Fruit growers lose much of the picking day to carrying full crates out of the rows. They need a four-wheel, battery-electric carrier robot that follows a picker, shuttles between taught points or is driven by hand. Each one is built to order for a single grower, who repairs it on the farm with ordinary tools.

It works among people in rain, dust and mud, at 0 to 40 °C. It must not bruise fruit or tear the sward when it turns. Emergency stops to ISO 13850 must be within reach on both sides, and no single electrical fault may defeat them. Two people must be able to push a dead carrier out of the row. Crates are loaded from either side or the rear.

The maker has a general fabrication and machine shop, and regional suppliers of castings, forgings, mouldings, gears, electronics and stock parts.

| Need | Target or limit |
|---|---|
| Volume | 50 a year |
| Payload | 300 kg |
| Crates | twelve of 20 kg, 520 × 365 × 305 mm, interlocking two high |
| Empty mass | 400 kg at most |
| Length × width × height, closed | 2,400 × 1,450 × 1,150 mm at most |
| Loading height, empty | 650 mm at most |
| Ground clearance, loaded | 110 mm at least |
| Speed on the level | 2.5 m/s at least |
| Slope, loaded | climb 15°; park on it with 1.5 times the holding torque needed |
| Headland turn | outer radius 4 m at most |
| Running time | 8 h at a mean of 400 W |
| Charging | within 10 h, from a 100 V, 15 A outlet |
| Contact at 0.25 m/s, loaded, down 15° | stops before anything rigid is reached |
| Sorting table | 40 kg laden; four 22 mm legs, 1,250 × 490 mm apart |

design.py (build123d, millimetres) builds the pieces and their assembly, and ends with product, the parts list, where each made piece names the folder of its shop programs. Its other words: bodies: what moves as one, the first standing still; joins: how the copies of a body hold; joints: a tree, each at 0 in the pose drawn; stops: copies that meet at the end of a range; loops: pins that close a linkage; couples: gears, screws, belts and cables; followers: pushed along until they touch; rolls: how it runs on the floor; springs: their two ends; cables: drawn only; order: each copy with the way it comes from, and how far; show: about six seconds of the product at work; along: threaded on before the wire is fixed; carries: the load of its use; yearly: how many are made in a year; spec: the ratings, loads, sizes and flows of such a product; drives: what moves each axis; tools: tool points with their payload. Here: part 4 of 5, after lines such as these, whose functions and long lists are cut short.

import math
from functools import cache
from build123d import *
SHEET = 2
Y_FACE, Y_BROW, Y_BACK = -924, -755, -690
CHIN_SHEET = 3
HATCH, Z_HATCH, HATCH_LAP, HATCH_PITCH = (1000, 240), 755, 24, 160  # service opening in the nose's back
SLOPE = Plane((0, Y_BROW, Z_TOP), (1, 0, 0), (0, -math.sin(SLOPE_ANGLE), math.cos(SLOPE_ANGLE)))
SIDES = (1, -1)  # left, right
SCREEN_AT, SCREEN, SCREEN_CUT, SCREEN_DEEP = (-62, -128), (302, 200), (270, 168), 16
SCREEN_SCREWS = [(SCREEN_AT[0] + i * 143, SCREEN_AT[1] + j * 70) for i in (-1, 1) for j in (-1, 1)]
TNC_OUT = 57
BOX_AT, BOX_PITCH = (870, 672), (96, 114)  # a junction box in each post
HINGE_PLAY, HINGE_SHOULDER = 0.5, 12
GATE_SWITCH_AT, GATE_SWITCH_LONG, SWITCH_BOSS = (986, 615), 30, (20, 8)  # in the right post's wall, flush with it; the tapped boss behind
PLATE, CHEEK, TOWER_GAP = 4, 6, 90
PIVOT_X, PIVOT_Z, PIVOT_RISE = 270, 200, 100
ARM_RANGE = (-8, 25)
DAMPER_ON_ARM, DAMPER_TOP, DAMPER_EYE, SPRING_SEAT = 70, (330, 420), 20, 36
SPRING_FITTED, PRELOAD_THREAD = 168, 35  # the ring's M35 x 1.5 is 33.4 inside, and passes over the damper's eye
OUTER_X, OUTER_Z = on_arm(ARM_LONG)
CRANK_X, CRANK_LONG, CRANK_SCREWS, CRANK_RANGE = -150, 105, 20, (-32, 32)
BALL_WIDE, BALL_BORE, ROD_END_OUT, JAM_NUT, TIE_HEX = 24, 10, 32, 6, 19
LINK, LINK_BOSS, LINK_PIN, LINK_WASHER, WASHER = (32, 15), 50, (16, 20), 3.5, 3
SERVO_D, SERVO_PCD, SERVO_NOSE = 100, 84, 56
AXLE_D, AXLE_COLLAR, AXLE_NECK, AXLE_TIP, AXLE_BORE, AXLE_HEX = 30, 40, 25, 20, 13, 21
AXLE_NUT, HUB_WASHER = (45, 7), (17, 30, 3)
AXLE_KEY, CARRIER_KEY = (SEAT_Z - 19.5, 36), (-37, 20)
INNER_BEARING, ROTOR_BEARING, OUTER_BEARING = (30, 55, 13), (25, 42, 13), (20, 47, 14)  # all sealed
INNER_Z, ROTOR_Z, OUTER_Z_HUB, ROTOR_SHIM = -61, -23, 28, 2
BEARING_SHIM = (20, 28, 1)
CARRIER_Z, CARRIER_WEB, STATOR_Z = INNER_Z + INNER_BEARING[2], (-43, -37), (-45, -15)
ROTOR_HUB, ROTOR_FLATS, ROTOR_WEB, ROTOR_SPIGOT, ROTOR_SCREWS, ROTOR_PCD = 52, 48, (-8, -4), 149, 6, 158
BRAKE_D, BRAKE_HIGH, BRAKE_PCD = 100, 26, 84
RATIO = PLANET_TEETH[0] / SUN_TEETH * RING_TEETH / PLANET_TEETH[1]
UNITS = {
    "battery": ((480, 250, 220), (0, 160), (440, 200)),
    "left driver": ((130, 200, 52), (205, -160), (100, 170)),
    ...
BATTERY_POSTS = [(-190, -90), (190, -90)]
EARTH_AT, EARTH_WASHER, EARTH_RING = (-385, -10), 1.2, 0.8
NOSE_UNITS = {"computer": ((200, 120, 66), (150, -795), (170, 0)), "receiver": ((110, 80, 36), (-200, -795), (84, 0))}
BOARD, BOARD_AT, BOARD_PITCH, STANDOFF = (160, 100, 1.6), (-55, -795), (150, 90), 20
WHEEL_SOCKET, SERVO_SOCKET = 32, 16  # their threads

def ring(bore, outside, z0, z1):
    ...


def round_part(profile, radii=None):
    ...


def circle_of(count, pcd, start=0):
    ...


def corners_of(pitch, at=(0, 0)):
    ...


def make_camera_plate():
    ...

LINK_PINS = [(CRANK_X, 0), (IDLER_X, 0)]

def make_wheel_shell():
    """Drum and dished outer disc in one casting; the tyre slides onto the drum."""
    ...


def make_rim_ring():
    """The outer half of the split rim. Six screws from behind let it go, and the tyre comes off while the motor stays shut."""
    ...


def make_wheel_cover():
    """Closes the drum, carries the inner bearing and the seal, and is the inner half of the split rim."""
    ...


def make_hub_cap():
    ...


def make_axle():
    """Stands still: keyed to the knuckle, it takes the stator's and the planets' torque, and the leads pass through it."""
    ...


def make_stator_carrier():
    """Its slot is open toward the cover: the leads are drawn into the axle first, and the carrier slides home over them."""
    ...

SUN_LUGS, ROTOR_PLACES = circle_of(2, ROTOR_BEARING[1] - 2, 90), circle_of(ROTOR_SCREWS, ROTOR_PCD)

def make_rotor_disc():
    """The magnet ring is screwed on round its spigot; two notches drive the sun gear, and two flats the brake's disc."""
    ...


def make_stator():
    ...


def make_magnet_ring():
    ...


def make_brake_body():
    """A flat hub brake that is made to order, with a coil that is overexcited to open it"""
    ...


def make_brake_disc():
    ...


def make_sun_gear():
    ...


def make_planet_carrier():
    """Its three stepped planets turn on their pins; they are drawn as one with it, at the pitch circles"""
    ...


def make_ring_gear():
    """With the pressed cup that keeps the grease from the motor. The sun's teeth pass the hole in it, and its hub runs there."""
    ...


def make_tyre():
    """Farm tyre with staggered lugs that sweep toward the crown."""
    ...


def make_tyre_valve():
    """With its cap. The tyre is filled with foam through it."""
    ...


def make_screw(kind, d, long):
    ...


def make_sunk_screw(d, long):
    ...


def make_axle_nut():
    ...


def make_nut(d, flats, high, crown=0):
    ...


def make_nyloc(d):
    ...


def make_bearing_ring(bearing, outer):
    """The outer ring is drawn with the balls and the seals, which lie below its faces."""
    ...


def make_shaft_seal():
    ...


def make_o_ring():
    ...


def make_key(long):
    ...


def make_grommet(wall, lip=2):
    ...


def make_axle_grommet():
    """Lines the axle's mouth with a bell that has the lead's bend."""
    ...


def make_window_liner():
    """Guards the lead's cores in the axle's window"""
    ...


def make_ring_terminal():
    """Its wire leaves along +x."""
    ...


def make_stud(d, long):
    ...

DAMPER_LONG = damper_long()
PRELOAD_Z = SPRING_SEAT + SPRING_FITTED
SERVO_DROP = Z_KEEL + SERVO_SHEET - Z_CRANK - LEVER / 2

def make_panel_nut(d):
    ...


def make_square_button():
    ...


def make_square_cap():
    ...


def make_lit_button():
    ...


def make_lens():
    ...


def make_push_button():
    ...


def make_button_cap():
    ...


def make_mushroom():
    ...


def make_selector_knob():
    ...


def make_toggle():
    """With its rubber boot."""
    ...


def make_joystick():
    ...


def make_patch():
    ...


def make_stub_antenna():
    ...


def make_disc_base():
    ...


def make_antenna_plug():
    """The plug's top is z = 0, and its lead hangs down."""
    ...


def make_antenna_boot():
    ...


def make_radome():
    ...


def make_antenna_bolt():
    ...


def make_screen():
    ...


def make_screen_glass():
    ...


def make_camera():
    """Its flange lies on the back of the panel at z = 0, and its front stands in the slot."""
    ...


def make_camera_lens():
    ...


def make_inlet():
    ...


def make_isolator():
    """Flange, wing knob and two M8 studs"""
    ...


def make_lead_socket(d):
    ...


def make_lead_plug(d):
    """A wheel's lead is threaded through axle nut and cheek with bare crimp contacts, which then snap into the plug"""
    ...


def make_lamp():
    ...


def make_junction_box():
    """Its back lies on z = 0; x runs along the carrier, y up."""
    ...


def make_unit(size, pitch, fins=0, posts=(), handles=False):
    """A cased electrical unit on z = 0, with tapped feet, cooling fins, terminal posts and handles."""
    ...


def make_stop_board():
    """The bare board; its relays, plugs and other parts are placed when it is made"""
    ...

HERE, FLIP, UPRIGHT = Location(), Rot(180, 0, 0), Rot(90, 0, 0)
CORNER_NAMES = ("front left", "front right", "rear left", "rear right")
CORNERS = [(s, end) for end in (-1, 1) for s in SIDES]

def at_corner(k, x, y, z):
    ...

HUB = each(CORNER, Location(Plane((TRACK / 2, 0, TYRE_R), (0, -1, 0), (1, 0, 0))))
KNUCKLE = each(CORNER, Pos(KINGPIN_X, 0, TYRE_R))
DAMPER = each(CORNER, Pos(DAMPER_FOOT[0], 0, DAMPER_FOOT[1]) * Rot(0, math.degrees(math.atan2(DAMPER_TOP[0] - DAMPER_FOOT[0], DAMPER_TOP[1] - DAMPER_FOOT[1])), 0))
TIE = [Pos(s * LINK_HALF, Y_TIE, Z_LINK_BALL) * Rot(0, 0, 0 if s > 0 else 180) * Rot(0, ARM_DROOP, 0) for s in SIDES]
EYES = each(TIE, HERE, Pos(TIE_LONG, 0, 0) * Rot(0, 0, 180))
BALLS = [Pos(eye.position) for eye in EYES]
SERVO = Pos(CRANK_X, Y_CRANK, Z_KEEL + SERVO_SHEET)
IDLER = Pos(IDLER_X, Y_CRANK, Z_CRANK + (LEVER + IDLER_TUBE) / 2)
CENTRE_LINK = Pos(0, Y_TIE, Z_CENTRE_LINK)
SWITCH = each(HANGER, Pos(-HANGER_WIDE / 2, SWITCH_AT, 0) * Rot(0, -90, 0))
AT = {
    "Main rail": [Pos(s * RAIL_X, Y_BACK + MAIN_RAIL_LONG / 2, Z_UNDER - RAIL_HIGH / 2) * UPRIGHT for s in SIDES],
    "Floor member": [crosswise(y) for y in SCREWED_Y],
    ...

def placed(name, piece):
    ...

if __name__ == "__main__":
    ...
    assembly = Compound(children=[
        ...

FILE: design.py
        *placed("Rod end bolt", make_screw("ISO4762", BALL_BORE, 55)),  # Rod end bolt
        *placed("Rod end nut", make_nyloc(BALL_BORE)),  # Rod end nut
        *placed("Axle", make_axle()),  # Axle
        *placed("Stator carrier", make_stator_carrier()),  # Stator carrier
        *placed("Wheel motor stator", make_stator()),  # Wheel motor stator
        *placed("Wheel motor rotor", make_magnet_ring()),  # Wheel motor rotor
        *placed("Rotor disc", make_rotor_disc()),  # Rotor disc
        *placed("Brake body", make_brake_body()),  # Brake body
        *placed("Brake disc", make_brake_disc()),  # Brake disc
        *placed("Sun gear", make_sun_gear()),  # Sun gear
        *placed("Planet carrier", make_planet_carrier()),  # Planet carrier
        *placed("Ring gear", make_ring_gear()),  # Ring gear
        *placed("Wheel shell", make_wheel_shell()),  # Wheel shell
        *placed("Wheel cover", make_wheel_cover()),  # Wheel cover
        *placed("Rim ring", make_rim_ring()),  # Rim ring
        *placed("Tyre valve", make_tyre_valve()),  # Tyre valve
        *placed("Hub cap", make_hub_cap()),  # Hub cap
        *placed("Axle key", make_key(AXLE_KEY[1])),  # Axle key
        *placed("Carrier key", make_key(CARRIER_KEY[1])),  # Carrier key
        *placed("Inboard bearing inner ring", make_bearing_ring(INNER_BEARING, outer=False)),  # Inboard bearing inner ring
        *placed("Inboard bearing outer ring", make_bearing_ring(INNER_BEARING, outer=True)),  # Inboard bearing outer ring
        *placed("Rotor bearing inner ring", make_bearing_ring(ROTOR_BEARING, outer=False)),  # Rotor bearing inner ring
        *placed("Rotor bearing outer ring", make_bearing_ring(ROTOR_BEARING, outer=True)),  # Rotor bearing outer ring
        *placed("Outboard bearing inner ring", make_bearing_ring(OUTER_BEARING, outer=False)),  # Outboard bearing inner ring
        *placed("Outboard bearing outer ring", make_bearing_ring(OUTER_BEARING, outer=True)),  # Outboard bearing outer ring
        *placed("Rotor shim", round_part(ring(AXLE_NECK + 0.1, 35, 0, ROTOR_SHIM))),  # Rotor shim
        *placed("Shaft seal", make_shaft_seal()),  # Shaft seal
        *placed("Cover O-ring", make_o_ring()),  # Cover O-ring
        *placed("Axle nut, thread lock", make_axle_nut()),  # Axle nut, thread lock
        *placed("Bearing shim", round_part(ring(BEARING_SHIM[0] + 0.1, BEARING_SHIM[1], 0, BEARING_SHIM[2]))),  # Bearing shim
        *placed("Hub washer", round_part(ring(*HUB_WASHER[:2], 0, HUB_WASHER[2]))),  # Hub washer
        *placed("Hub nut, thread lock", make_nut(16, 24, 8)),  # Hub nut, thread lock
        *placed("Brake screw, thread lock", make_screw("ISO4762", 4, 12)),  # Brake screw, thread lock
        *placed("Ring screw, thread lock", make_screw("ISO4762", 5, 12)),  # Ring screw, thread lock
        *placed("Rotor screw, thread lock", make_sunk_screw(4, 10)),  # Rotor screw, thread lock
        *placed("Cover screw, thread lock", make_screw("ISO4762", 5, 30)),  # Cover screw, thread lock
        *placed("Rim screw, thread lock", make_screw("ISO4762", 5, 90)),  # Rim screw, thread lock
        *placed("Tyre", make_tyre()),  # Tyre
        *placed("Square button", make_square_button()),  # Square button
        *placed("White cap", make_square_cap()),  # White cap
        *placed("Orange cap", make_square_cap()),  # Orange cap
        *placed("Blue cap", make_square_cap()),  # Blue cap
        *placed("Lit button", make_lit_button()),  # Lit button
        *placed("White lens", make_lens()),  # White lens
        *placed("Amber lens", make_lens()),  # Amber lens
        *placed("Green lens", make_lens()),  # Green lens
        *placed("Red lens", make_lens()),  # Red lens
        *placed("Push button", make_push_button()),  # Push button
        *placed("Green cap", make_button_cap()),  # Green cap
        *placed("Red cap", make_button_cap()),  # Red cap
        *placed("Emergency stop button body", make_push_button()),  # Emergency stop button body
        *placed("Emergency stop button head", make_mushroom()),  # Emergency stop button head
        *placed("Selector switch", make_push_button()),  # Selector switch
        *placed("Selector knob", make_selector_knob()),  # Selector knob
        *placed("Rescue switch", make_push_button()),  # Rescue switch
        *placed("Rescue knob", make_selector_knob()),  # Rescue knob
        *placed("Isolator", make_isolator()),  # Isolator
        *placed("Isolator screw", make_screw("ISO7380", 4, 16)),  # Isolator screw
        *placed("Isolator nut", make_nyloc(4)),  # Isolator nut
        *placed("Lead socket", make_lead_socket(WHEEL_SOCKET)),  # Lead socket
        *placed("Lead plug", make_lead_plug(WHEEL_SOCKET)),  # Lead plug
        *placed("Servo socket", make_lead_socket(SERVO_SOCKET)),  # Servo socket
        *placed("Servo plug", make_lead_plug(SERVO_SOCKET)),  # Servo plug
        *placed("Toggle switch", make_toggle()),  # Toggle switch
        *placed("Joystick", make_joystick()),  # Joystick
        *placed("Blanking patch", make_patch()),  # Blanking patch
        *placed("Tail lamp", make_lamp()),  # Tail lamp
        *placed("Stub antenna", make_stub_antenna()),  # Stub antenna
        *placed("Panel nut M12", make_panel_nut(12)),  # Panel nut M12
        *placed("Panel nut M16", make_panel_nut(16)),  # Panel nut M16
        *placed("Panel nut M22", make_panel_nut(22)),  # Panel nut M22
        *placed("Panel nut M30", make_panel_nut(30)),  # Panel nut M30
        *placed("Panel nut M32", make_panel_nut(32)),  # Panel nut M32
        *placed("GNSS antenna base", make_disc_base()),  # GNSS antenna base
        *placed("GNSS antenna dome", make_radome()),  # GNSS antenna dome
        *placed("Antenna bolt", make_antenna_bolt()),  # Antenna bolt
        *placed("Antenna plug", make_antenna_plug()),  # Antenna plug
        *placed("Antenna boot", make_antenna_boot()),  # Antenna boot
        *placed("Screen", make_screen()),  # Screen
        *placed("Screen glass", make_screen_glass()),  # Screen glass
        *placed("Screen screw, thread lock", make_screw("ISO7380", 4, 8)),  # Screen screw, thread lock
        *placed("Camera plate", make_camera_plate()),  # Camera plate
        *placed("Stereo camera", make_camera()),  # Stereo camera
        *placed("Camera lens", make_camera_lens()),  # Camera lens
        *placed("Camera stud", make_stud(4, 16)),  # Camera stud
        *placed("Camera nut", make_nyloc(4)),  # Camera nut
        *placed("Charging inlet", make_inlet()),  # Charging inlet
        *placed("Inlet screw", make_screw("ISO7380", 4, 16)),  # Inlet screw
        *placed("Inlet nut", make_nyloc(4)),  # Inlet nut
        *placed("Junction box", make_junction_box()),  # Junction box
        *placed("Junction screw", make_screw("ISO7380", 6, 12)),  # Junction screw
        *placed("Battery", make_unit(*UNITS["battery"][::2], posts=BATTERY_POSTS, handles=True)),  # Battery
        *placed("Motor driver", make_unit(*UNITS["left driver"][::2], fins=9)),  # Motor driver
        *placed("Contactor", make_unit(*UNITS["contactor"][::2], posts=corners_of((0, 40)))),  # Contactor
        *placed("Main fuse", make_unit(*UNITS["fuse"][::2], posts=corners_of((0, 70)))),  # Main fuse
        *placed("Converter", make_unit(*UNITS["converter"][::2], fins=7)),  # Converter
        *placed("Inertial sensor", make_unit(*UNITS["imu"][::2])),  # Inertial sensor
        *placed("Charger", make_unit(*UNITS["charger"][::2], fins=4)),  # Charger
        *placed("Computer", make_unit(*NOSE_UNITS["computer"][::2], fins=13)),  # Computer
        *placed("GNSS receiver", make_unit(*NOSE_UNITS["receiver"][::2])),  # GNSS receiver
        *placed("Tow battery", make_unit(*UNITS["tow battery"][::2])),  # Tow battery
        *placed("Unit screw, thread lock", make_screw("ISO7380", 6, 12)),  # Unit screw, thread lock
        *placed("Standoff", round_part(ring(3, 4.2, 0, STANDOFF))),  # Standoff
        *placed("Stop board", make_stop_board()),  # Stop board
        *placed("Board screw", make_screw("ISO7380", 3, 6)),  # Board screw
        *placed("Grommet", make_grommet(SHEET)),  # Grommet
        *placed("Chin grommet", make_grommet(CHIN_SHEET)),  # Chin grommet
        *placed("Cheek grommet", make_grommet(CHEEK, lip=0.8)),  # Cheek grommet
        *placed("Axle grommet", make_axle_grommet()),  # Axle grommet
        *placed("Window liner", make_window_liner()),  # Window liner
        *placed("Earth stud", make_stud(5, 16)),  # Earth stud
        *placed("Earth lock washer", round_part(ring(5.1, 9.2, 0, EARTH_WASHER))),  # Earth lock washer
        *placed("Earth terminal", make_ring_terminal()),  # Earth terminal
        *placed("Earth nut", make_nyloc(5)),  # Earth nut
    ])

# ---- The product
STEEL, RED, BLACK, ZINC, STAINLESS = "mild steel S235", "#e00612 paint", "black paint", "zinc steel", "stainless steel"
STRONG, SHAFT_STEEL = "structural steel S355", "stainless steel 303"
LINED = "mild steel strip with sintered bronze and PTFE lining"
RIVET_NUT = "countersunk knurled rivet nut M6, grip 1-3, steel"
LID_TAPE = "self-adhesive closed-cell foam tape 24 x 6, soft EPDM, 35 kPa when squeezed by a third"
P_CLIP = "P-clip 10 mm, band 12 wide, rubber-lined steel, M5"
BLIND_RIVET = "stainless steel blind rivet 4 x 8, dome, grip 2.5 to 4.5"
TOGGLE_LATCH = "toggle latch 80 x 25 with paddle lever and wire bail, stainless, 750 N"
DAMPER_UNIT = "hydraulic damper for coil-over, 232 between eyes, 40 stroke, lined eyes 22 x 20, with bump and rebound stops"
SERVO_UNIT = "steering servo actuator 48 V 200 W, planetary gearbox 120:1, absolute encoder, brake, CAN driver, 200 N m, IP67"
BALL_JOINT = "sealed rod end M12, male, wide ball for 20 degrees of tilt, bore 10, 19 kN"
WHEEL_MOTOR = "frameless outer-rotor brushless motor 168 x 30, 48 V 1000 W, 17 N m, Hall sensors as encoder, thermistor"
BRAKE = "spring-applied brake 20 N m, 24 V 0.8 A to open and 0.4 A to hold, 100 x 26"
GEAR_SET = "planetary reducer gear set 7.75:1, module 1.25, sun 30, stepped planets 45 and 18, ring 93, fixed carrier, greased for life"
INBOARD, OUTBOARD = "deep-groove ball bearing 6006-2RS C3, 30 x 55 x 13", "deep-groove ball bearing 6204-2RS C3, 20 x 47 x 14"
LIMIT_SWITCH = "sealed plunger safety limit switch M12, IP67, 24 V 3 A, 2 NC with positive opening"
RESCUE_KEY = "sealed selector switch 22 mm, 3 positions, spring return to the middle, 24 V 6 A, 1 NC + 4 NO (3 NO work to the left, 1 NC and 1 NO to the right), IP65"
TNC_PLUG = "TNC plug with boot, on its aerial lead"
SQUARE_KEY, LIT_KEY = "square push button 16 mm, 24 V, IP65", "lit push button 16 mm, momentary, 12 V, with legend ring, IP65"
RUN_KEY, SELECTOR = "sealed push button 22 mm, momentary, raised cap, 1 NO, IP65", "sealed selector switch 22 mm, 2 positions, 1 NO, IP65"
STOP_KEY, MAIN_SWITCH = "sealed emergency stop button 22 mm, mushroom 40, twist release, 2 NC, IP65", "flange-mounted battery isolator switch, 72 x 72, M8 studs, 60 V 150 A, IP66"
SURVEY_ANTENNA = "GNSS survey antenna 170 mm, 5/8-11 UNC mount, TNC"
MONITOR, STEREO = "touch monitor 12 inch, 12 V 12 W, IP65 front with gasket", "stereo camera 120 degrees, 120 mm base, with colour lens and pattern projector, USB 3, IP66, with gasket"


def made(folder, finish, material=STEEL):
    return {"folder": folder, "material": material, "finish": finish}


def bought(name, material=None, finish=None, grams=None, threads=None, **more):
    return {key: value for key, value in dict(bought=name, material=material, finish=finish, grams=grams, threads=threads, **more).items() if value}


def thread(male, d, pitch, z0, z1, x=0, y=0):
    return {"male": male, "d": d, "pitch": pitch, "from": [x, y, z0], "to": [x, y, z1]}


def tapped(places, d, pitch, z0, z1):
    return [thread(False, d, pitch, z0, z1, x, y) for x, y in places]


def barrel_thread(d, pitch):
    return [thread(True, d, pitch, 0, -14)]


PIECES = {
    "Main rail": made("main_rail", BLACK),
    "Floor member": made("floor_member", BLACK),
    "Belly member": made("belly_member", BLACK),
    "Tail member": made("tail_member", BLACK),
    "Edge rail": made("edge_rail", BLACK),
    "Tower plate": made("tower_plate", BLACK),
    "Tower web": made("tower_web", BLACK),
    "Front keel": made("front_keel", BLACK),
    "Rear keel": made("rear_keel", BLACK),
    "Idler rail": made("idler_rail", BLACK),
    "Front belly wall": made("front_belly_wall", RED),
    "Rear belly wall": made("rear_belly_wall", RED),
    "Belly floor": made("belly_floor", RED),
    "Left side panel": made("left_side_panel", RED),
    "Right side panel": made("right_side_panel", RED),
    "Nose skin": made("nose_skin", RED),
    "Chin": made("chin", RED),
    "Nose wing": made("nose_wing", RED),
    "Nose back": made("nose_back", RED),
    "Drip strip": made("drip_strip", RED),
    "Screen hood": made("screen_hood", RED),
    "Antenna bracket": made("antenna_bracket", RED),
    "Left post wall": made("left_post_wall", RED),
    "Right post wall": made("right_post_wall", RED),
    "Post cap": made("post_cap", RED),
    "Tail skirt": made("tail_skirt", RED),
    "Hinge lug": made("hinge_lug", RED),
    "Bed floor": made("bed_floor", RED),
    "Rivet nut": bought(RIVET_NUT, ZINC, ZINC, 3, tapped([(0, 0)], 6, 1, -4.5, -11)),
    "Floor screw, thread lock": bought("ISO7380 M6x16"),
    "Lashing eye": bought("eye bolt M6", ZINC, "brass", 35, [thread(True, 6, 1, 0, -13)]),
    "Floor seal": bought("self-adhesive closed-cell foam strip 2 x 2, EPDM", "foam", "black rubber", 2),
    "Hatch gasket": bought(LID_TAPE, "foam", "black rubber", 45),
    "Hatch": made("hatch", RED),
    "Clinch nut": bought("STANDOFF M5x6"),
    "Hatch screw, thread lock": bought("ISO7380 M5x10"),
    "Door gasket": bought(LID_TAPE, "foam", "black rubber", 16),
    "Service door": made("service_door", RED),
    "Door nut": bought("STANDOFF M5x6"),
    "Door screw, thread lock": bought("ISO7380 M5x10"),
    "Side gate panel": made("side_gate_panel", BLACK),
    "Rear gate panel": made("rear_gate_panel", BLACK),
    "Side top rail": made("side_top_rail", BLACK),
    "Rear top rail": made("rear_top_rail", BLACK),
    "Side low rail": made("side_low_rail", BLACK),
    "Rear low rail": made("rear_low_rail", BLACK),
    "Tall rib": made("tall_rib", BLACK),
    "Middle rib": made("middle_rib", BLACK),
    "Short rib": made("short_rib", BLACK),
    "Rear gate rib": made("rear_gate_rib", BLACK),
    "Gate target": made("gate_target", BLACK),
    "Switch boss": made("switch_boss", RED),
    "Gate switch, thread lock": bought("inductive proximity switch M12 x 30, flush in steel, range 4, 1 NO + 1 NC, 12 V, IP67, with lead", "brass", "chrome", 25,
                                       [thread(True, 12, 1, 0.5, GATE_SWITCH_LONG - 2)]),
    "Hinge ear": made("hinge_ear", BLACK),
    "Hinge washer": bought("NYLON M10"),
    "Hinge screw, thread lock": bought("shoulder screw 10 x 12, M8, stainless", STAINLESS, STAINLESS, 21, [thread(True, 8, 1.25, -HINGE_SHOULDER, -HINGE_SHOULDER - 11)]),
    "Ear screw, thread lock": bought("ISO4762 M8x10", finish=ZINC),
    "Socket tab": made("socket_tab", BLACK),
    "Socket tube": made("socket_tube", BLACK),
    "Rest bolt": bought("ISO4017 M6x35", finish=ZINC),
    "Rest nut": bought("ISO7040 M6", finish=ZINC),
    "Socket screw, thread lock": bought("ISO7380 M6x16", finish=ZINC),
    "Socket nut": bought(RIVET_NUT, ZINC, ZINC, 3, tapped([(0, 0)], 6, 1, -4.5, -11)),
    "Latch base": bought(TOGGLE_LATCH, STAINLESS, STAINLESS, 9),
    "Latch lever": bought(TOGGLE_LATCH, STAINLESS, STAINLESS, 12),
    "Latch bail": bought(TOGGLE_LATCH, "spring steel", STAINLESS, 4, flexible=True),
    "Latch catch": bought("catch plate for toggle latch 75, 25 wide, stainless, 1000 N", STAINLESS, STAINLESS, 5),
    "Latch rivet": bought(BLIND_RIVET, STAINLESS, STAINLESS, 1.3, set=True),
    "Catch rivet": bought(BLIND_RIVET, STAINLESS, STAINLESS, 1.3, set=True),
    "Bumper face": made("bumper_face", BLACK),
    "Relieved bumper flange": made("relieved_bumper_flange", BLACK),
    "Bumper flange": made("bumper_flange", BLACK),
    "Rod lug": made("rod_lug", BLACK),
    "Slotted rod lug": made("slotted_rod_lug", BLACK),
    "Front bumper rod": made("front_bumper_rod", "blackened steel", SHAFT_STEEL),
    "Rear bumper rod": made("rear_bumper_rod", "blackened steel", SHAFT_STEEL),
    "Rod pin": bought("ISO2338 8x45", finish=STAINLESS),
    "Front hanger": made("front_hanger", BLACK),
    "Rear hanger": made("rear_hanger", BLACK),
    "Hanger plate": made("hanger_plate", BLACK),
    "Hanger bolt": bought("ISO7380 M8x20", finish=ZINC),
    "Hanger nut": bought("ISO7040 M8", finish=ZINC),
    "Rod bush": bought("flanged guide bush 25 x 27 x 4.5, flange 36, plastic", "acetal (POM)", "black plastic", 1.2),
    "Stop collar": made("stop_collar", "aluminium 6061-T6", "aluminium 6061-T6"),
    "Collar screw, thread lock": bought("ISO4762 M6x40", finish=ZINC),
    "Bumper spring": made("bumper_spring", BLACK, "spring steel"),
    "Bumper switch": bought(LIMIT_SWITCH, STAINLESS, "black plastic", 34, [thread(True, 12, 1, 0, -13)]),
    "Switch plunger": bought(LIMIT_SWITCH, STAINLESS, STAINLESS, 6),
    "Bumper switch nut": bought("panel nut M12 x 1", STAINLESS, STAINLESS, 4, tapped([(0, 0)], 12, 1, 0, 4)),
    "Arm plate": made("arm_plate", BLACK),
    "Arm sleeve": made("arm_sleeve", BLACK),
    "Arm bush": bought("flanged composite bush 18 x 20 x 12, flange 26", LINED, "tin-plated steel", 7.2),
    "Pivot tube": made("pivot_tube", STAINLESS, SHAFT_STEEL),
    "Pivot bolt": bought("ISO4017 M12x120"),
    "Pivot nut": bought("ISO7040 M12"),
    "Damper head bolt": bought("ISO4017 M12x120"),
    "Damper head nut": bought("ISO7040 M12"),
    "Damper foot bolt": bought("ISO4017 M12x100"),
    "Damper foot nut": bought("ISO7040 M12"),
    "Long spacer": made("long_spacer", ZINC, "free-cutting steel 11SMnPb30"),
    "Short spacer": made("short_spacer", ZINC, "free-cutting steel 11SMnPb30"),
    "Damper body": bought(DAMPER_UNIT, "steel", BLACK, 480, [thread(True, PRELOAD_THREAD, 1.5, PRELOAD_Z - 20, DAMPER_LONG - 20)]),
    "Damper rod": bought(DAMPER_UNIT, "steel", "chrome", 330),
    "Damper head tube": made("damper_head_tube", STAINLESS, SHAFT_STEEL),
    "Damper foot tube": made("damper_foot_tube", STAINLESS, SHAFT_STEEL),
    "Preload ring": bought("spring seat ring nut M35 x 1.5, self-locking", "aluminium", "aluminium", 36, tapped([(0, 0)], PRELOAD_THREAD, 1.5, PRELOAD_Z, PRELOAD_Z + 8)),
    "Road spring": made("road_spring", BLACK, "spring steel"),
    "Front cheek": made("front_cheek", BLACK, STRONG),
    "Rear cheek": made("rear_cheek", BLACK, STRONG),
    "Rear hub block": made("rear_hub_block", BLACK, STRONG),
    "Kingpin jaw": made("kingpin_jaw", BLACK),
    "Kingpin bush": bought("flanged composite bush 16 x 18 x 12, flange 24", LINED, "tin-plated steel", 6.4),
    "Kingpin": made("kingpin", STAINLESS, SHAFT_STEEL),
    "Kingpin screw, thread lock": bought("ISO4026 M8x16"),
    "Knuckle": made("knuckle", BLACK, STRONG),
    "Steering arm": made("steering_arm", BLACK, STRONG),
    "Lead stay": made("lead_stay", BLACK),
    "Lead clip": bought(P_CLIP, ZINC, ZINC, 5.4),
    "Lead clip liner": bought(P_CLIP, "rubber", "black rubber", 1.1, flexible=True),
    "Clip screw": bought("ISO7380 M5x16"),
    "Clip nut": bought("ISO7040 M5"),
    "Steering servo case": bought(SERVO_UNIT, "aluminium", BLACK, 4300, tapped(circle_of(4, SERVO_PCD, 45), 8, 1.25, 0, 18)),
    "Steering servo output": bought(SERVO_UNIT, "steel", "steel", 1200, tapped(circle_of(4, 2 * CRANK_SCREWS, 45), 8, 1.25, -SERVO_DROP, 19 - SERVO_DROP)),
    "Servo screw, thread lock": bought("ISO4762 M8x20"),
    "Steering crank": made("steering_crank", ZINC),
    "Crank screw, thread lock": bought("ISO4762 M8x25"),
    "Crank dowel": bought("ISO2338 8x20"),
    "Idler sleeve": made("idler_sleeve", BLACK),
    "Idler bush": bought("flanged composite bush 25 x 28 x 11.5, flange 35", LINED, "tin-plated steel", 14.7),
    "Idler tube": made("idler_tube", STAINLESS, SHAFT_STEEL),
    "Idler arm": made("idler_arm", ZINC),
    "Idler washer": bought("large washer ISO7093 M12, 37 x 3, zinc steel", "mild steel", ZINC, 22.2),
    "Idler bolt": bought("ISO4017 M12x120"),
    "Idler nut": bought("ISO7040 M12"),
    "Centre link": made("centre_link", ZINC, STRONG),
    "Link bush": bought("flanged composite bush 16 x 18 x 12, flange 24", LINED, "tin-plated steel", 6.4),
    "Link washer": bought("thrust washer 16.2 x 26 x 3.5, acetal", "acetal (POM)", "black plastic", 1.6),
    "Link pin, thread lock": bought("shoulder screw 16 x 20, M12, stainless", STAINLESS, STAINLESS, 81, [thread(True, 12, 1.75, -LINK_PIN[1], -LINK_PIN[1] - 18)]),
    "Tie rod": made("tie_rod", ZINC, "free-cutting steel 11SMnPb30"),
    "Rod end body": bought(BALL_JOINT, ZINC, ZINC, 59, [{"male": True, "d": 12, "pitch": 1.75, "from": [21, 0, 0], "to": [54, 0, 0]}]),
    "Rod end ball": bought(BALL_JOINT, "bearing steel", "chrome", 30),
    "Jam nut": bought("ISO4035 M12"),
    "Rod end bolt": bought("ISO4762 M10x55"),
    "Rod end nut": bought("ISO7040 M10"),
    "Axle": made("axle", "blackened steel", "alloy steel 42CrMo4"),
    "Stator carrier": made("stator_carrier", "aluminium", "aluminium 6061-T6"),
    "Wheel motor stator": bought(WHEEL_MOTOR, "electrical steel", "copper", 2100),
    "Wheel motor rotor": bought(WHEEL_MOTOR, "steel", "steel", 1100, tapped(ROTOR_PLACES, 4, 0.7, ROTOR_WEB[0], ROTOR_WEB[0] - 8)),
    "Rotor disc": made("rotor_disc", "aluminium", "aluminium 6061-T6"),
    "Brake body": bought(BRAKE, "steel", "steel", 850, tapped(circle_of(3, BRAKE_PCD), 4, 0.7, CARRIER_WEB[1], CARRIER_WEB[1] + 9)),
    "Brake disc": bought(BRAKE, "steel", "steel", 110),
    "Sun gear": bought(GEAR_SET, "steel", "steel", 55),
    "Planet carrier": bought(GEAR_SET, "steel", "steel", 1100),
    "Ring gear": bought(GEAR_SET, "steel", "steel", 940),
    "Wheel shell": made("wheel_shell", BLACK, "aluminium A356"),
    "Wheel cover": made("wheel_cover", BLACK, "aluminium A356"),
    "Rim ring": made("rim_ring", BLACK, "aluminium A356"),
    "Tyre valve": bought("press-in tyre filling valve with cap, 6 mm", "brass", "chrome", 7),
    "Hub cap": made("hub_cap", BLACK, "aluminium 6061-T6"),
    "Axle key": bought("parallel key 8 x 7 x 36, DIN 6885 A", "steel C45", "steel", 15),
    "Carrier key": bought("parallel key 8 x 7 x 20, DIN 6885 A", "steel C45", "steel", 8),
    "Inboard bearing inner ring": bought(INBOARD, "bearing steel", "steel", 38),
    "Inboard bearing outer ring": bought(INBOARD, "bearing steel", "steel", 78),
    "Rotor bearing inner ring": bought("double-row angular ball bearing 3905-2RS C3, 25 x 42 x 13", "bearing steel", "steel", 25),
    "Rotor bearing outer ring": bought("double-row angular ball bearing 3905-2RS C3, 25 x 42 x 13", "bearing steel", "steel", 45),
    "Outboard bearing inner ring": bought(OUTBOARD, "bearing steel", "steel", 34),
    "Outboard bearing outer ring": bought(OUTBOARD, "bearing steel", "steel", 72),
    "Rotor shim": bought("support washer 25 x 35 x 2, DIN 988, hardened", "spring steel", "steel", 7),
    "Shaft seal": bought("shaft seal 40 x 55 x 7, form A, NBR", "rubber NBR", "black rubber", 14),
    "Cover O-ring": bought("O-ring 176 x 3, NBR", "rubber NBR", "black rubber", 5),
    "Axle nut, thread lock": bought("slotted shaft nut KM6, M30 x 1.5", ZINC, ZINC, 43, tapped([(0, 0)], AXLE_D, 1.5, 0, AXLE_NUT[1])),
    "Bearing shim": bought("shim rings 20 x 28 x 1, DIN 988, chosen from 0.5 to 1.5 in steps of 0.1", "spring steel", "steel", 2.4),
    "Hub washer": bought("hardened washer 17 x 30 x 3, ISO 7089, 300 HV", "steel C45", "steel", 11),
    "Hub nut, thread lock": bought("ISO4035 M16x1.5"),
    "Brake screw, thread lock": bought("ISO4762 M4x12"),
    "Ring screw, thread lock": bought("ISO4762 M5x12"),
    "Rotor screw, thread lock": bought("ISO10642 M4x10"),
    "Cover screw, thread lock": bought("ISO4762 M5x30"),
    "Rim screw, thread lock": bought("ISO4762 M5x90"),
    "Tyre": bought("farm lug tyre 4.00-8, 440 x 116, foam-filled, 250 kg", "rubber NR", "#26282b rubber", 6200),
    "Square button": bought(SQUARE_KEY, "PC", "black plastic", 14, barrel_thread(16, 1)),
    "White cap": bought(SQUARE_KEY, "PC", "white plastic", 1),
    "Orange cap": bought(SQUARE_KEY, "PC", "#f5a300 plastic", 1),
    "Blue cap": bought(SQUARE_KEY, "PC", "#1479d2 plastic", 1),
    "Lit button": bought(LIT_KEY, STAINLESS, STAINLESS, 22, barrel_thread(16, 1)),
    "White lens": bought(LIT_KEY, "PC", "white plastic", 1),
    "Amber lens": bought(LIT_KEY, "PC", "#f5a300 plastic", 1),
    "Green lens": bought(LIT_KEY, "PC", "#12b07a plastic", 1),
    "Red lens": bought(LIT_KEY, "PC", "#e8323c plastic", 1),
    "Push button": bought(RUN_KEY, "PC", "dark grey plastic", 38, barrel_thread(22, 1.5)),
    "Green cap": bought(RUN_KEY, "PC", "#12a864 plastic", 2),
    "Red cap": bought(RUN_KEY, "PC", "#e8323c plastic", 2),
    "Emergency stop button body": bought(STOP_KEY, "PC", "black plastic", 42, barrel_thread(22, 1.5)),
    "Emergency stop button head": bought(STOP_KEY, "PC", "#e8202c plastic", 14),
    "Selector switch": bought(SELECTOR, "PC", "black plastic", 40, barrel_thread(22, 1.5)),
    "Selector knob": bought(SELECTOR, "PC", "black plastic", 4),
    "Rescue switch": bought(RESCUE_KEY, "PC", "black plastic", 70, barrel_thread(22, 1.5)),
    "Rescue knob": bought(RESCUE_KEY, "PC", "black plastic", 4),
    "Isolator": bought(MAIN_SWITCH, "PA6", "black plastic", 230),
    "Isolator screw": bought("ISO7380 M4x16"),
    "Isolator nut": bought("ISO10511 M4"),
    "Lead socket": bought("sealed panel socket M32 for a motor lead, keyed, 3 power poles of 45 A and 9 signal poles, IP67", "brass", "chrome", 95, [*barrel_thread(WHEEL_SOCKET, 1.5), thread(True, WHEEL_SOCKET - 4, 1.5, 3, 13)]),
    "Lead plug": bought("plug with screw collar M28 for a motor lead, keyed, 3 power poles of 45 A and 9 signal poles, IP67", "PA6", "black plastic", 85, tapped([(0, 0)], WHEEL_SOCKET - 4, 1.5, 3, 14)),
    "Servo socket": bought("sealed panel socket M16 with M12 coupling, keyed, 2 power poles of 12 A and 4 signal poles, IP67", "brass", "chrome", 24, [*barrel_thread(SERVO_SOCKET, 1), thread(True, SERVO_SOCKET - 4, 1, 3, 13)]),
    "Servo plug": bought("moulded M12 plug, keyed, 2 power poles of 12 A and 4 signal poles, IP67", "PA6", "black plastic", 16, tapped([(0, 0)], SERVO_SOCKET - 4, 1, 3, 14)),
    "Toggle switch": bought("toggle switch M12 with rubber boot, on-off, 10 A", "PC", "black plastic", 22, barrel_thread(12, 1)),
    "Joystick": bought("Hall joystick, two axes, M30, IP67, 5 V", "PC", "black plastic", 95, barrel_thread(30, 1.5)),
    "Blanking patch": bought("self-adhesive blanking patch 26 x 30", "PVC", "#b89a3c plastic", 0.4),
    "Tail lamp": bought("LED lamp 22 mm, white, 24 V 2 W, IP67", "PC", "white plastic", 25, barrel_thread(22, 1.5)),
    "Stub antenna": bought("stub antenna LTE and 2.4 GHz, with a coaxial lead for each, M16 mount, IP67", "ASA", "black plastic", 110, barrel_thread(16, 1)),
    "Panel nut M12": bought("panel nut M12 x 1", STAINLESS, STAINLESS, 4, tapped([(0, 0)], 12, 1, 0, 4)),
    "Panel nut M16": bought("panel nut M16 x 1", STAINLESS, STAINLESS, 6, tapped([(0, 0)], 16, 1, 0, 4)),
    "Panel nut M22": bought("panel nut M22 x 1.5", STAINLESS, STAINLESS, 8, tapped([(0, 0)], 22, 1.5, 0, 4)),
    "Panel nut M30": bought("panel nut M30 x 1.5", STAINLESS, STAINLESS, 11, tapped([(0, 0)], 30, 1.5, 0, 4)),
    "Panel nut M32": bought("panel nut M32 x 1.5", STAINLESS, STAINLESS, 12, tapped([(0, 0)], 32, 1.5, 0, 4)),
    "GNSS antenna base": bought(SURVEY_ANTENNA, "aluminium", "light grey paint", 300, [*tapped([(0, 0)], 15.88, 2.31, 0, 18), thread(True, 11.1, 0.91, 2, 12, 0, -TNC_OUT)]),
    "GNSS antenna dome": bought(SURVEY_ANTENNA, "ASA", "white plastic", 100),
    "Antenna bolt": bought("hexagon bolt 5/8-11 UNC x 5/8, stainless", STAINLESS, STAINLESS, 55, [thread(True, 15.88, 2.31, 0, -16)]),
    "Antenna plug": bought(TNC_PLUG, "brass", "chrome", 18, tapped([(0, 0)], 11.1, 0.91, 0, -9)),
    "Antenna boot": bought(TNC_PLUG, "PVC", "black plastic", 2),
    "Screen": bought(MONITOR, "aluminium", "black paint", 1300, tapped([(x - SCREEN_AT[0], y - SCREEN_AT[1]) for x, y in SCREEN_SCREWS], 4, 0.7, 0, 7)),
    "Screen glass": bought(MONITOR, "glass", "#070a14 plastic", 200),
    "Screen screw, thread lock": bought("ISO7380 M4x8"),
    "Camera plate": made("camera_plate", BLACK),
    "Stereo camera": bought(STEREO, "aluminium", "#2a2a2c paint", 280),
    "Camera lens": bought(STEREO, "glass", "#101828 plastic", 3),
    "Camera stud": bought("STUD M4x16", finish=BLACK),
    "Camera nut": bought("ISO10511 M4"),
    "Charging inlet": bought("flanged mains inlet with weather cap, 125 V 15 A, IP54", "PA6", "black plastic", 130),
    "Inlet screw": bought("ISO7380 M4x16", finish=ZINC),
    "Inlet nut": bought("ISO10511 M4"),
    "Junction box": bought("junction box IP67 with terminals for lamp and bumper switch, 24 V", "PC", "grey plastic", 210, tapped(corners_of(BOX_PITCH), 6, 1, 0, 14)),
    "Junction screw": bought("ISO7380 M6x12"),
    "Battery": bought("LiFePO4 battery 51.2 V 70 Ah, 16 cells, with 150 A management board and thermistors", "steel", "dark grey paint", 31000, tapped(corners_of(UNITS["battery"][2]), 6, 1, 0, 14)),
    "Motor driver": bought("dual brushless motor driver 48 V, 2 x 80 A, CAN, with precharge, safe torque off and 40 A branch fuses", "aluminium", "aluminium", 1300, tapped(corners_of(UNITS["left driver"][2]), 6, 1, 0, 14)),
    "Contactor": bought("sealed contactor 48 V 200 A, coil 24 V 0.4 A, with mirror contact", "PA6", "black plastic", 430, tapped(corners_of(UNITS["contactor"][2]), 6, 1, 0, 14)),
    "Main fuse": bought("fuse holder with 125 A fuse, 80 V", "PA6", "black plastic", 160, tapped(corners_of(UNITS["fuse"][2]), 6, 1, 0, 14)),
    "Converter": bought("fused DC converter 48 V to 24 V 10 A and 12 V 10 A", "aluminium", "aluminium", 900, tapped(corners_of(UNITS["converter"][2]), 6, 1, 0, 14)),
    "Inertial sensor": bought("inertial sensor, nine axes, CAN, 12 V", "aluminium", "aluminium", 70, tapped(corners_of(UNITS["imu"][2]), 6, 1, 0, 14)),
    "Charger": bought("battery charger 100 V AC 6 A to 58.4 V 9 A, IP65", "aluminium", "aluminium", 2300, tapped(corners_of(UNITS["charger"][2]), 6, 1, 0, 14)),
    "Computer": bought("fanless vision computer 12 V 40 W with CAN and LTE modem", "aluminium", "aluminium", 1500, tapped(corners_of(NOSE_UNITS["computer"][2]), 6, 1, 0, 14)),
    "GNSS receiver": bought("RTK GNSS receiver and remote-control radio, 12 V 3 W", "aluminium", "aluminium", 260, tapped(corners_of(NOSE_UNITS["receiver"][2]), 6, 1, 0, 14)),
    "Tow battery": bought("LiFePO4 buffer battery 25.6 V 1.5 Ah, with charger, 5 A fuse, management board and thermistor", "aluminium", "dark grey paint", 520, tapped(corners_of(UNITS["tow battery"][2]), 6, 1, 0, 14)),
    "Unit screw, thread lock": bought("ISO7380 M6x12"),
    "Standoff": bought("STANDOFF M3x20"),
    "Stop board": made("stop_board", "green plastic", "FR4"),
    "Board screw": bought("ISO7380 M3x6"),
    "Grommet": bought("open cable grommet 25 x 19, groove 2", "rubber EPDM", "black rubber", 3, flexible=True),
    "Chin grommet": bought("open cable grommet 25 x 19, groove 3", "rubber EPDM", "black rubber", 3, flexible=True),
    "Cheek grommet": bought("open cable grommet 25 x 19, groove 6", "rubber EPDM", "black rubber", 4, flexible=True),
    "Axle grommet": bought("bell-mouthed sleeve grommet for an 11 mm cable, 28 x 22.5", "rubber EPDM", "black rubber", 3),
    "Window liner": bought("insulating sleeve 12 x 10.4 x 5.5", "silicone rubber", "black rubber", 0.2),
    "Earth stud": bought("STUD M5x16"),
    "Earth lock washer": bought("spring lock washer M5, DIN 127 B, 5.1 x 9.2 x 1.2", "spring steel", ZINC, 0.4),
    "Earth terminal": bought("bare crimp ring terminal M5, 1.5-2.5 mm2", "copper, tinned", "tin", 0.8),
    "Earth nut": bought("ISO7040 M5"),
}


def of(name, share=0, shares=1):
    """The copies of a piece, or those of one of its equal shares (a corner, a gate)."""
    count = len(AT.get(name, [HERE])) // shares
    return [f"{name}-{share * count + i + 1}" for i in range(count)]


def all_of(names, share=0, shares=1):
    return [copy for name in names for copy in of(name, share, shares)]

def place_of(copy):
    name, _, number = copy.rpartition("-")
    return AT.get(name, [HERE])[int(number) - 1]


def point(place, *at):
    return [round(v, 3) for v in (place * Pos(*(at or (0, 0, 0)))).position]


def way(place, *along):
    return [round(b - a, 4) for a, b in zip(place.position, (place * Pos(*(along or (0, 0, 1)))).position)]


def put(copies, travel=0, direction=None):
    """Steps for copies that come from one direction, or else each down its own axis (from behind, if travel is negative)."""
    steps = {}
    for copy in [copies] if isinstance(copies, str) else copies:
        steps.setdefault(tuple(direction or way(place_of(copy), 0, 0, math.copysign(1, travel))), []).append(copy)
    return [{"put": names, **({"from": list(d), "travel": abs(travel)} if travel else {})} for d, names in steps.items()]


def along_path(copies, *moves):
    return [{"put": copies, "path": [[round(v, 2) for v in move] for move in moves]}]


def through_hatch(copies, travel):
    """A step for what is fitted inside the nose: it backs off along its axis, and leaves by the hatch."""
    back = Vector(way(place_of(copies[0]))) * travel
    x, y, z = place_of(copies[0]).position + back
    return along_path(copies, back, (max(-400, min(x, 400)) - x, Y_BACK - 50 - y, 0), (0, 0, Z_HATCH - z), (0, 200, 0))


def aside(name, steps, travel, direction):
    return [{"group": name, "steps": steps}, {"put": ["@" + name], "from": list(direction), "travel": travel}]


def join(kind, a, b):
    """One copy to several, or two lists pair by pair."""
    return [[x, y, kind] for x, y in (zip(a, b) if isinstance(a, list) else ((a, y) for y in b))]


def hinge(name, on_body, moves, at, axis, span=None, **more):
    return {"name": name, "type": "hinge", "on": on_body, "moves": moves, "at": list(at), "axis": list(axis), **({"range": list(span)} if span else {}), **more}


def slide(name, on_body, moves, at, axis, span=None):
    return {"name": name, "type": "slide", "on": on_body, "moves": moves, "at": list(at), "axis": list(axis), **({"range": list(span)} if span else {})}


UP, DOWN, FORE, AFT = (0, 0, 1), (0, 0, -1), (0, -1, 0), (0, 1, 0)
PANEL = {1: "Left side panel-1", -1: "Right side panel-1"}
POST = {1: "Left post wall-1", -1: "Right post wall-1"}
bodies, joins, joints, loops, couples, followers, springs, stops, drives = {"frame": []}, [], [], [], [], [], [], [], []

# The body is one MIG weldment. The seams of nose and belly are welded tight, the rest stitched; it is sprayed red, then its chassis black.
# The beads that stand round the hood, the antenna's bracket and the hinge lugs are left to the welder and not drawn
members = all_of(["Floor member", "Belly member"])
for i, s in enumerate(SIDES):
    joins += join("weld", f"Main rail-{i + 1}", [*members, "Tail member-1", *of("Tower plate"), f"Rear hanger-{2 - i}", "Tail skirt-1"])
    joins += join("weld", f"Edge rail-{i + 1}", members)
    joins += join("weld", PANEL[s], [f"Edge rail-{i + 1}", "Front belly wall-1", "Rear belly wall-1", "Belly floor-1", "Nose back-1", "Nose skin-1", POST[s],
                                     f"Post cap-{i + 1}", f"Nose wing-{i + 1}", *of("Hinge lug", i, 3)])
    joins += join("weld", POST[s], ["Floor member-3", "Tail member-1", f"Post cap-{i + 1}"])
for i, end in enumerate(("Front", "Rear")):
    joins += join("weld", f"{end} belly wall-1", [f"Belly member-{i + 1}", "Belly floor-1", f"{end} keel-1"])
    joins += join("weld", f"{end} keel-1", [f"Tower plate-{2 + i}"])
    joins += [[web, plate, "weld"] for web in of("Tower web", i, 2) for plate in of("Tower plate", i, 2)]
joins += join("weld", "Nose back-1", ["Floor member-1", "Chin-1", "Nose skin-1", "Drip strip-1"]) + join("weld", "Chin-1", of("Nose wing"))
joins += join("weld", "Idler rail-1", ["Front belly wall-1", "Tower plate-2", "Idler sleeve-1"]) + join("weld", POST[-1], of("Switch boss"))
joins += join("weld", "Nose skin-1", ["Chin-1", "Screen hood-1", "Antenna bracket-1"]) + join("weld", "Tail skirt-1", of("Hinge lug", 2, 3))
joins += [[nut, member, "press"] for i, member in enumerate([*of("Floor member"), "Tail member-1"]) for nut in of("Rivet nut", i, 4)]
joins += join("press", "Nose back-1", of("Clinch nut")) + join("press", "Chin-1", of("Standoff")) + join("press", "Belly floor-1", of("Earth stud")) + join("glue", "Nose skin-1", of("Blanking patch"))
joins += join("glue", of("Floor seal"), list(PANEL.values())) + join("glue", "Hatch-1", of("Hatch gasket")) + join("glue", "Service door-1", of("Door gasket")) + join("press", PANEL[1], of("Door nut"))
order = [*put(of("Main rail")), *put([*members, "Tail member-1"], 60, UP), *put("Edge rail-1", 60, (1, 0, 0)), *put("Edge rail-2", 60, (-1, 0, 0))]
for i, end in enumerate(("Front", "Rear")):
    plates = of("Tower plate", i, 2)
    order += aside(f"{end} tower", [*put(plates[0]), *put(of("Tower web", i, 2), 110, AFT), *put(plates[1], 40, AFT)], 60, DOWN)
# Self-clinching parts go into their sheets on the press, before these are welded in; their threads are masked in painting.
order += [*put(["Front belly wall-1", "Rear belly wall-1"], 320, DOWN), *put(["Front keel-1", "Rear keel-1"], 170, DOWN),
          *aside("idler rail", [*put("Idler rail-1"), *put("Idler sleeve-1", 80)], 180, DOWN), *aside("belly floor", [*put("Belly floor-1"), *put("Earth stud-1", -20)], 170, DOWN),
          *put(of("Rear hanger"), 60, DOWN), *put(list(POST.values()), 240, UP), *put("Switch boss-1", 40, (-1, 0, 0)), *aside("nose back", [*put("Nose back-1"), *put(of("Clinch nut"), -15)], 40, FORE),
          *aside("chin", [*put("Chin-1"), *put(of("Standoff"), -20)], 260, FORE), *put("Nose wing-1", 140, (1, 0, 0)), *put("Nose wing-2", 140, (-1, 0, 0)),
          *aside("left side", [*put(PANEL[1]), *put(of("Door nut"), -15)], 220, (1, 0, 0)), *put(PANEL[-1], 220, (-1, 0, 0)), *put("Tail skirt-1", 40, AFT), *put(of("Post cap"), 40, UP),
          *put("Nose skin-1", 350, (0, -0.7071, 0.7071)), *put(["Screen hood-1", "Antenna bracket-1"], 120, way(Location(SLOPE))), *put("Drip strip-1", 30, AFT)]
order += [step for i, d in enumerate(((1, 0, 0), (-1, 0, 0), AFT)) for step in put(of("Hinge lug", i, 3), 40, d)]
order += [*put(of("Rivet nut"), 30), *put(all_of(["Grommet", "Chin grommet"]), 12), *put("Earth lock washer-1", 30), *put("Earth terminal-1", 30), *put("Earth nut-1", 30)]

# Suspension: a parallelogram of two arms and a coil-over damper at each corner. The in-wheel drive hangs on its upright.
# The pivot bolts are tightened to 45 N m. Pivots and kingpins have no range of their own: the loops move them.
for k, (corner, (s, end)) in enumerate(zip(CORNER_NAMES, CORNERS)):
    part = {name: of(name, k, 4) for name in AT if len(AT[name]) % 4 == 0}
    first = {name: copies[0] for name, copies in part.items()}
    pivot_axis, outward, along = (0, -s, 0), (s, 0, 0), (0, end, 0)
    bolts, nuts, tubes = part["Pivot bolt"], part["Pivot nut"], part["Pivot tube"]
    damper = [*put([first["Damper body"], first["Damper rod"]]), *put(first["Road spring"], 230), *put(first["Preload ring"], 60),
              *put([first["Damper head tube"], first["Damper foot tube"]], 65), *put(part["Long spacer"] + part["Short spacer"], 40)]
    order += [*aside(f"{corner} damper", damper, 290, way(DAMPER[k], 0, 0, -1)), *put(first["Damper head bolt"], 125), *put(first["Damper head nut"], 30)]
    for i, level in ((1, "upper"), (0, "lower")):
        plates, sleeves, bushes = part["Arm plate"][2 * i:][:2], part["Arm sleeve"][2 * i:][:2], part["Arm bush"][4 * i:][:4]
        bodies[f"{corner} {level} arm"] = plates + sleeves + bushes
        joins += [[p, t, "weld"] for p in plates for t in sleeves] + join("press", bushes, [t for t in sleeves for _ in SIDES])
        order += aside(f"{corner} {level} arm", [*put(sleeves), *put(plates[0], 30), *put(plates[1], -30), *put(bushes, 20), *put(tubes[2 * i:][:2], 100)], 170, DOWN)
        order += [*put(bolts[2 * i], 125), *put(nuts[2 * i], 25)]
    order += [*put(first["Damper foot bolt"], 125), *put(first["Damper foot nut"], 30)]
    bodies[f"{corner} lower arm"] += [first["Damper foot bolt"], first["Damper foot nut"], first["Damper foot tube"], *part["Short spacer"]]
    bodies[f"{corner} damper"], bodies[f"{corner} damper rod"] = [first["Damper body"], first["Preload ring"]], [first["Damper rod"]]
    upright = f"{corner} upright"
    if k < 2:
        carrier, block = f"{corner} knuckle", f"Knuckle-{k + 1}"
        cheeks, jaws, bushes, pins, locks = (of(name, k, 2) for name in ("Front cheek", "Kingpin jaw", "Kingpin bush", "Kingpin", "Kingpin screw, thread lock"))
        arm, stay = f"Steering arm-{k + 1}", f"Lead stay-{k + 1}"
        bodies[upright] = cheeks + jaws + bushes
        bodies[carrier] = [block, arm, stay, *pins, *locks, *all_of(["Lead clip", "Lead clip liner", "Clip screw", "Clip nut"], 2 * k, 4)]
        joins += [[c, j, "weld"] for c in cheeks for j in jaws] + join("press", bushes, jaws) + join("weld", block, [arm, stay])
        joints.append(hinge(f"{corner} kingpin", upright, carrier, point(KNUCKLE[k]), UP))
        steps = [*put(jaws), *put(cheeks[0], 30), *put(cheeks[1], -30), *put(bushes, 20),
                 *aside(carrier, [*put(block), *put(arm, 30, AFT), *put(stay, 30, FORE)], 110, outward), *put(pins, 55), *put(locks, 40)]
    else:
        carrier, block, cheeks = upright, f"Rear hub block-{k - 1}", of("Rear cheek", k - 2, 2)
        bodies[upright] = [*cheeks, block, f"Cheek grommet-{k - 1}"]
        joins += join("weld", block, cheeks)
        steps = [*put(block), *put(cheeks[0], 30), *put(cheeks[1], -30), *put(f"Cheek grommet-{k - 1}", 12)]
    bodies[upright] += bolts[1::2] + nuts[1::2] + tubes[1::2]
    bearing = {name: [first[f"{name} bearing inner ring"], first[f"{name} bearing outer ring"]] for name in ("Inboard", "Rotor", "Outboard")}
    bodies[carrier] += all_of(["Axle", "Axle grommet", "Window liner", "Axle key", "Carrier key", "Axle nut, thread lock", "Hub nut, thread lock", "Stator carrier", "Wheel motor stator", "Brake body",
                               "Brake screw, thread lock", "Planet carrier", "Rotor shim", "Bearing shim", "Hub washer"], k, 4) + [rings[0] for rings in bearing.values()]
    bodies[f"{corner} wheel"] = all_of(["Wheel shell", "Wheel cover", "Rim ring", "Tyre valve", "Hub cap", "Ring gear", "Ring screw, thread lock", "Cover screw, thread lock", "Rim screw, thread lock",
                                        "Shaft seal", "Cover O-ring", "Tyre"], k, 4) + [bearing["Inboard"][1], bearing["Outboard"][1]]
    bodies[f"{corner} rotor"] = all_of(["Rotor disc", "Wheel motor rotor", "Rotor screw, thread lock", "Sun gear", "Brake disc"], k, 4) + [bearing["Rotor"][1]]
    # The stator is bonded over its whole bore: in frost its aluminium seat would shrink out of a press fit.
    joins.append([first["Wheel motor stator"], first["Stator carrier"], "glue"])
    joins += [[first[a], first[b], "press"] for a, b in (
        ("Window liner", "Axle"), ("Sun gear", "Rotor disc"), ("Hub cap", "Wheel shell"), ("Shaft seal", "Wheel cover"), ("Tyre valve", "Rim ring"),
        ("Inboard bearing outer ring", "Wheel cover"), ("Outboard bearing outer ring", "Wheel shell"), ("Rotor bearing outer ring", "Rotor disc"), ("Tyre", "Wheel shell"), ("Axle grommet", "Axle"))]
    inward, key_side = (-s, 0, 0), way(HUB[k], 1, 0, 0)
    # The motor is built up on its axle, in view and with the brake powered open: the rotor's bearing is on its seat before the magnets reach the stator.
    rotor = [*put(first["Rotor disc"]), *put(bearing["Rotor"], 35, outward), *put(first["Sun gear"], 20), *put(first["Wheel motor rotor"], -30), *put(part["Rotor screw, thread lock"], 20)]
    cover = [*put(first["Wheel cover"]), *put(bearing["Inboard"], 35, outward), *put(first["Shaft seal"], -15), *put(first["Cover O-ring"], 15)]
    stator = [*put(first["Stator carrier"]), *put(first["Wheel motor stator"], -40), *put([first["Brake body"], first["Brake disc"]], 30), *put(part["Brake screw, thread lock"], 35)]
    spindle = [*put(first["Axle"]), *put(first["Window liner"], 20), *aside(f"{corner} cover", cover, 125, outward), *put(first["Carrier key"], 30, key_side),
               *aside(f"{corner} stator", stator, 110, outward), *put(first["Rotor shim"], 85), *aside(f"{corner} rotor", rotor, 105, outward)]
    wheel = [*put(first["Wheel shell"]), *put(bearing["Outboard"], 95, inward), *put(first["Bearing shim"], -85), *put([first["Planet carrier"], first["Ring gear"]], -80), *put(part["Ring screw, thread lock"], 80),
             *aside(f"{corner} spindle", spindle, 130, inward), *put(part["Cover screw, thread lock"], 40), *put(first["Hub washer"], 20), *put(first["Hub nut, thread lock"], 20), *put(first["Hub cap"], 20),
             *put(first["Tyre"], 130, outward), *aside(f"{corner} rim", [*put(first["Rim ring"]), *put(first["Tyre valve"], 20)], 45, outward), *put(part["Rim screw, thread lock"], 100),
             *put(part["Axle key"][0], 30, key_side), *put(part["Axle key"][1], 30, [-v for v in key_side])]
    steps += [*aside(f"{corner} wheel", wheel, 80, outward), *put(first["Axle nut, thread lock"], 20), *put(first["Axle grommet"], 15)]
    order += [*aside(upright, steps, 120, outward), *put(bolts[1::2], 125), *put(nuts[1::2], 25)]

    joints += [hinge(f"{corner} suspension", "frame", f"{corner} lower arm", at_corner(k, PIVOT_X, 0, PIVOT_Z), pivot_axis, ARM_RANGE),
               hinge(f"{corner} upper pivot", "frame", f"{corner} upper arm", at_corner(k, PIVOT_X, 0, PIVOT_Z + PIVOT_RISE), pivot_axis),
               hinge(f"{corner} outer pivot", f"{corner} lower arm", upright, at_corner(k, OUTER_X, 0, OUTER_Z), pivot_axis),
               hinge(f"{corner} damper eye", "frame", f"{corner} damper", at_corner(k, DAMPER_TOP[0], 0, DAMPER_TOP[1]), pivot_axis),
               slide(f"{corner} damper stroke", f"{corner} damper", f"{corner} damper rod", point(DAMPER[k]), way(DAMPER[k])),
               hinge(f"{corner} wheel", carrier, f"{corner} wheel", point(HUB[k]), (1, 0, 0)),
               hinge(f"{corner} rotor", carrier, f"{corner} rotor", point(HUB[k]), (1, 0, 0))]
    loops += [{"between": [f"{corner} upper arm", upright], "at": at_corner(k, OUTER_X, 0, OUTER_Z + PIVOT_RISE), "axis": pivot_axis},
              {"between": [f"{corner} damper rod", f"{corner} lower arm"], "at": point(DAMPER[k]), "axis": pivot_axis}]
    couples.append({"follows": f"{corner} rotor", "drive": f"{corner} wheel", "ratio": -RATIO, "between": [first["Sun gear"], first["Ring gear"]], "unit": True})
    springs.append({"copy": first["Road spring"], "from": [f"{corner} damper rod", point(DAMPER[k], 0, 0, SPRING_SEAT)], "to": [f"{corner} damper", point(DAMPER[k], 0, 0, PRELOAD_Z)]})
    stops += [{"joint": f"{corner} suspension", "at": angle, "between": [first["Damper body"], first["Damper rod"]]} for angle in ARM_RANGE]
    # The driver gives the motor 17 N m up to 580 rpm and 1000 W from there to 1,010; through 7.75:1 that is 125 N m at 1.7 m/s, and 3 m/s at most.
    # The winding, of about 0.1 ohm, loses 10 W on level ground and 130 W at 17 N m: after some 15 minutes of such a climb its thermistor cuts the torque back.
    # The brake holds 155 N m at the wheel: the four hold the loaded carrier on 25 degrees, and 1.5 times over on the 15 that it works on.
    drives.append({"joint": f"{corner} wheel", "by": [first["Wheel motor stator"], first["Wheel motor rotor"]], "rated": 125, "peak": 250, "speed": 780, "brake": True})

# Steering: a servo turns the crank, which with the idler carries the centre link. Its two tie rods turn the front knuckles, at full lock 34 degrees inside and 27 outside.
bodies["steering crank"] = all_of(["Steering servo output", "Steering crank", "Crank screw, thread lock", "Crank dowel"])
joins += join("press", "Steering crank-1", of("Crank dowel"))
bodies["idler"] = all_of(["Idler arm", "Idler tube", "Idler washer", "Idler bolt", "Idler nut"])
bodies["centre link"] = all_of(["Centre link", "Link bush", "Link washer"])
for i, lever in enumerate(("steering crank", "idler")):
    bodies[lever] += of("Link pin, thread lock", i, 2)
joins += join("press", "Idler sleeve-1", of("Idler bush")) + join("press", "Centre link-1", of("Link bush"))
joints += [hinge("steering", "frame", "steering crank", point(SERVO), UP, CRANK_RANGE), hinge("idler", "frame", "idler", point(IDLER), UP),
           hinge("centre link", "steering crank", "centre link", point(CENTRE_LINK, *LINK_PINS[0], 0), UP)]
loops.append({"between": ["centre link", "idler"], "at": point(CENTRE_LINK, *LINK_PINS[1], 0), "axis": UP})
drives.append({"joint": "steering", "by": ["Steering servo case-1", "Steering servo output-1"], "rated": 200, "peak": 300, "speed": 45, "brake": True})
order += [*put(["Steering servo case-1", "Steering servo output-1"], 380), *put(of("Servo screw, thread lock"), 70),
          *aside("crank", [*put("Steering crank-1"), *put("Crank dowel-1", 30)], 60, DOWN), *put(of("Crank screw, thread lock"), 35),
          *put(of("Idler bush"), 20), *put("Idler tube-1", -100), *put("Idler washer-1", 20), *put("Idler bolt-1", 125), *put("Idler arm-1", -40), *put("Idler nut-1", 25),
          *aside("centre link", [*put("Centre link-1"), *put(of("Link bush"), 20), *put(of("Link washer"), 10)], 60, DOWN), *put(of("Link pin, thread lock"), 45)]
for k, corner in enumerate(CORNER_NAMES[:2]):
    eyes, balls, bolts, nuts, jams = (of(name, k, 2) for name in ("Rod end body", "Rod end ball", "Rod end bolt", "Rod end nut", "Jam nut"))
    bodies[f"{corner} tie rod"] = [f"Tie rod-{k + 1}", *eyes, *jams]
    bodies["centre link"] += [balls[0], bolts[0], nuts[0]]
    bodies[f"{corner} knuckle"] += [balls[1], bolts[1], nuts[1]]
    joints.append({"name": f"{corner} tie rod", "type": "ball", "on": "centre link", "moves": f"{corner} tie rod", "at": point(TIE[k]), "axis": way(TIE[k], 1, 0, 0)})
    loops.append({"between": [f"{corner} tie rod", f"{corner} knuckle"], "type": "ball", "at": point(BALLS[2 * k + 1]), "axis": UP})
    steps = put(f"Tie rod-{k + 1}")
    for i in range(2):
        off = way(EYES[2 * k + i], -1, 0, 0)
        steps += aside(f"{corner} rod end {i + 1}", [*put([eyes[i], balls[i]], 0, UP), *put(jams[i], -40)], 35, off)
    order += [*aside(f"{corner} tie rod", steps, 60, AFT), *put(bolts, 95), *put(nuts, 25)]
order += [*put(all_of(["Lead clip", "Lead clip liner"]), 20), *put(of("Clip screw"), 25), *put(of("Clip nut"), 20)]

# Bumpers: each bar is pinned to two rods that slide against springs, so either end gives by itself; a rod's collar forces its switch open.
# They are the last guard. From 0.25 m/s, loaded, down 15 degrees and with 50 ms for relays and brakes, the carrier stands in 34 mm,
# or in 47 if it rolls free for 30 ms of them. If it rolls free for all 50 it needs 61, more than the stroke. At working speed the cameras see what is ahead, and the computer slows to that speed 2 m before it.
joins += join("weld", of("Hanger plate"), of("Front hanger"))
for j, hanger in enumerate(all_of(["Front hanger", "Rear hanger"])):
    bushes, switch = of("Rod bush", j, 4), all_of(["Bumper switch", "Switch plunger"], j, 4)
    joins += join("press", hanger, bushes)
    if j < 2:
        order += aside(f"front hanger {j + 1}", [*put(f"Hanger plate-{j + 1}"), *put(hanger, 30, DOWN)], 40, DOWN)
    order += [*(step for bush in bushes for step in along_path([bush], way(place_of(bush), 0, 0, 10), (0, 0, -80))), *put(switch, 40),
              *along_path(of("Bumper switch nut", j, 4), way(SWITCH[j], 0, 0, -28), (0, 0, -80)),
              *aside(f"collar {j + 1}", [*put(f"Stop collar-{j + 1}"), *put(f"Bumper spring-{j + 1}", 45)], 70, DOWN)]
order += [*(step for bolt in of("Hanger bolt") for step in through_hatch([bolt], 90)), *put(of("Hanger nut"), 25)]
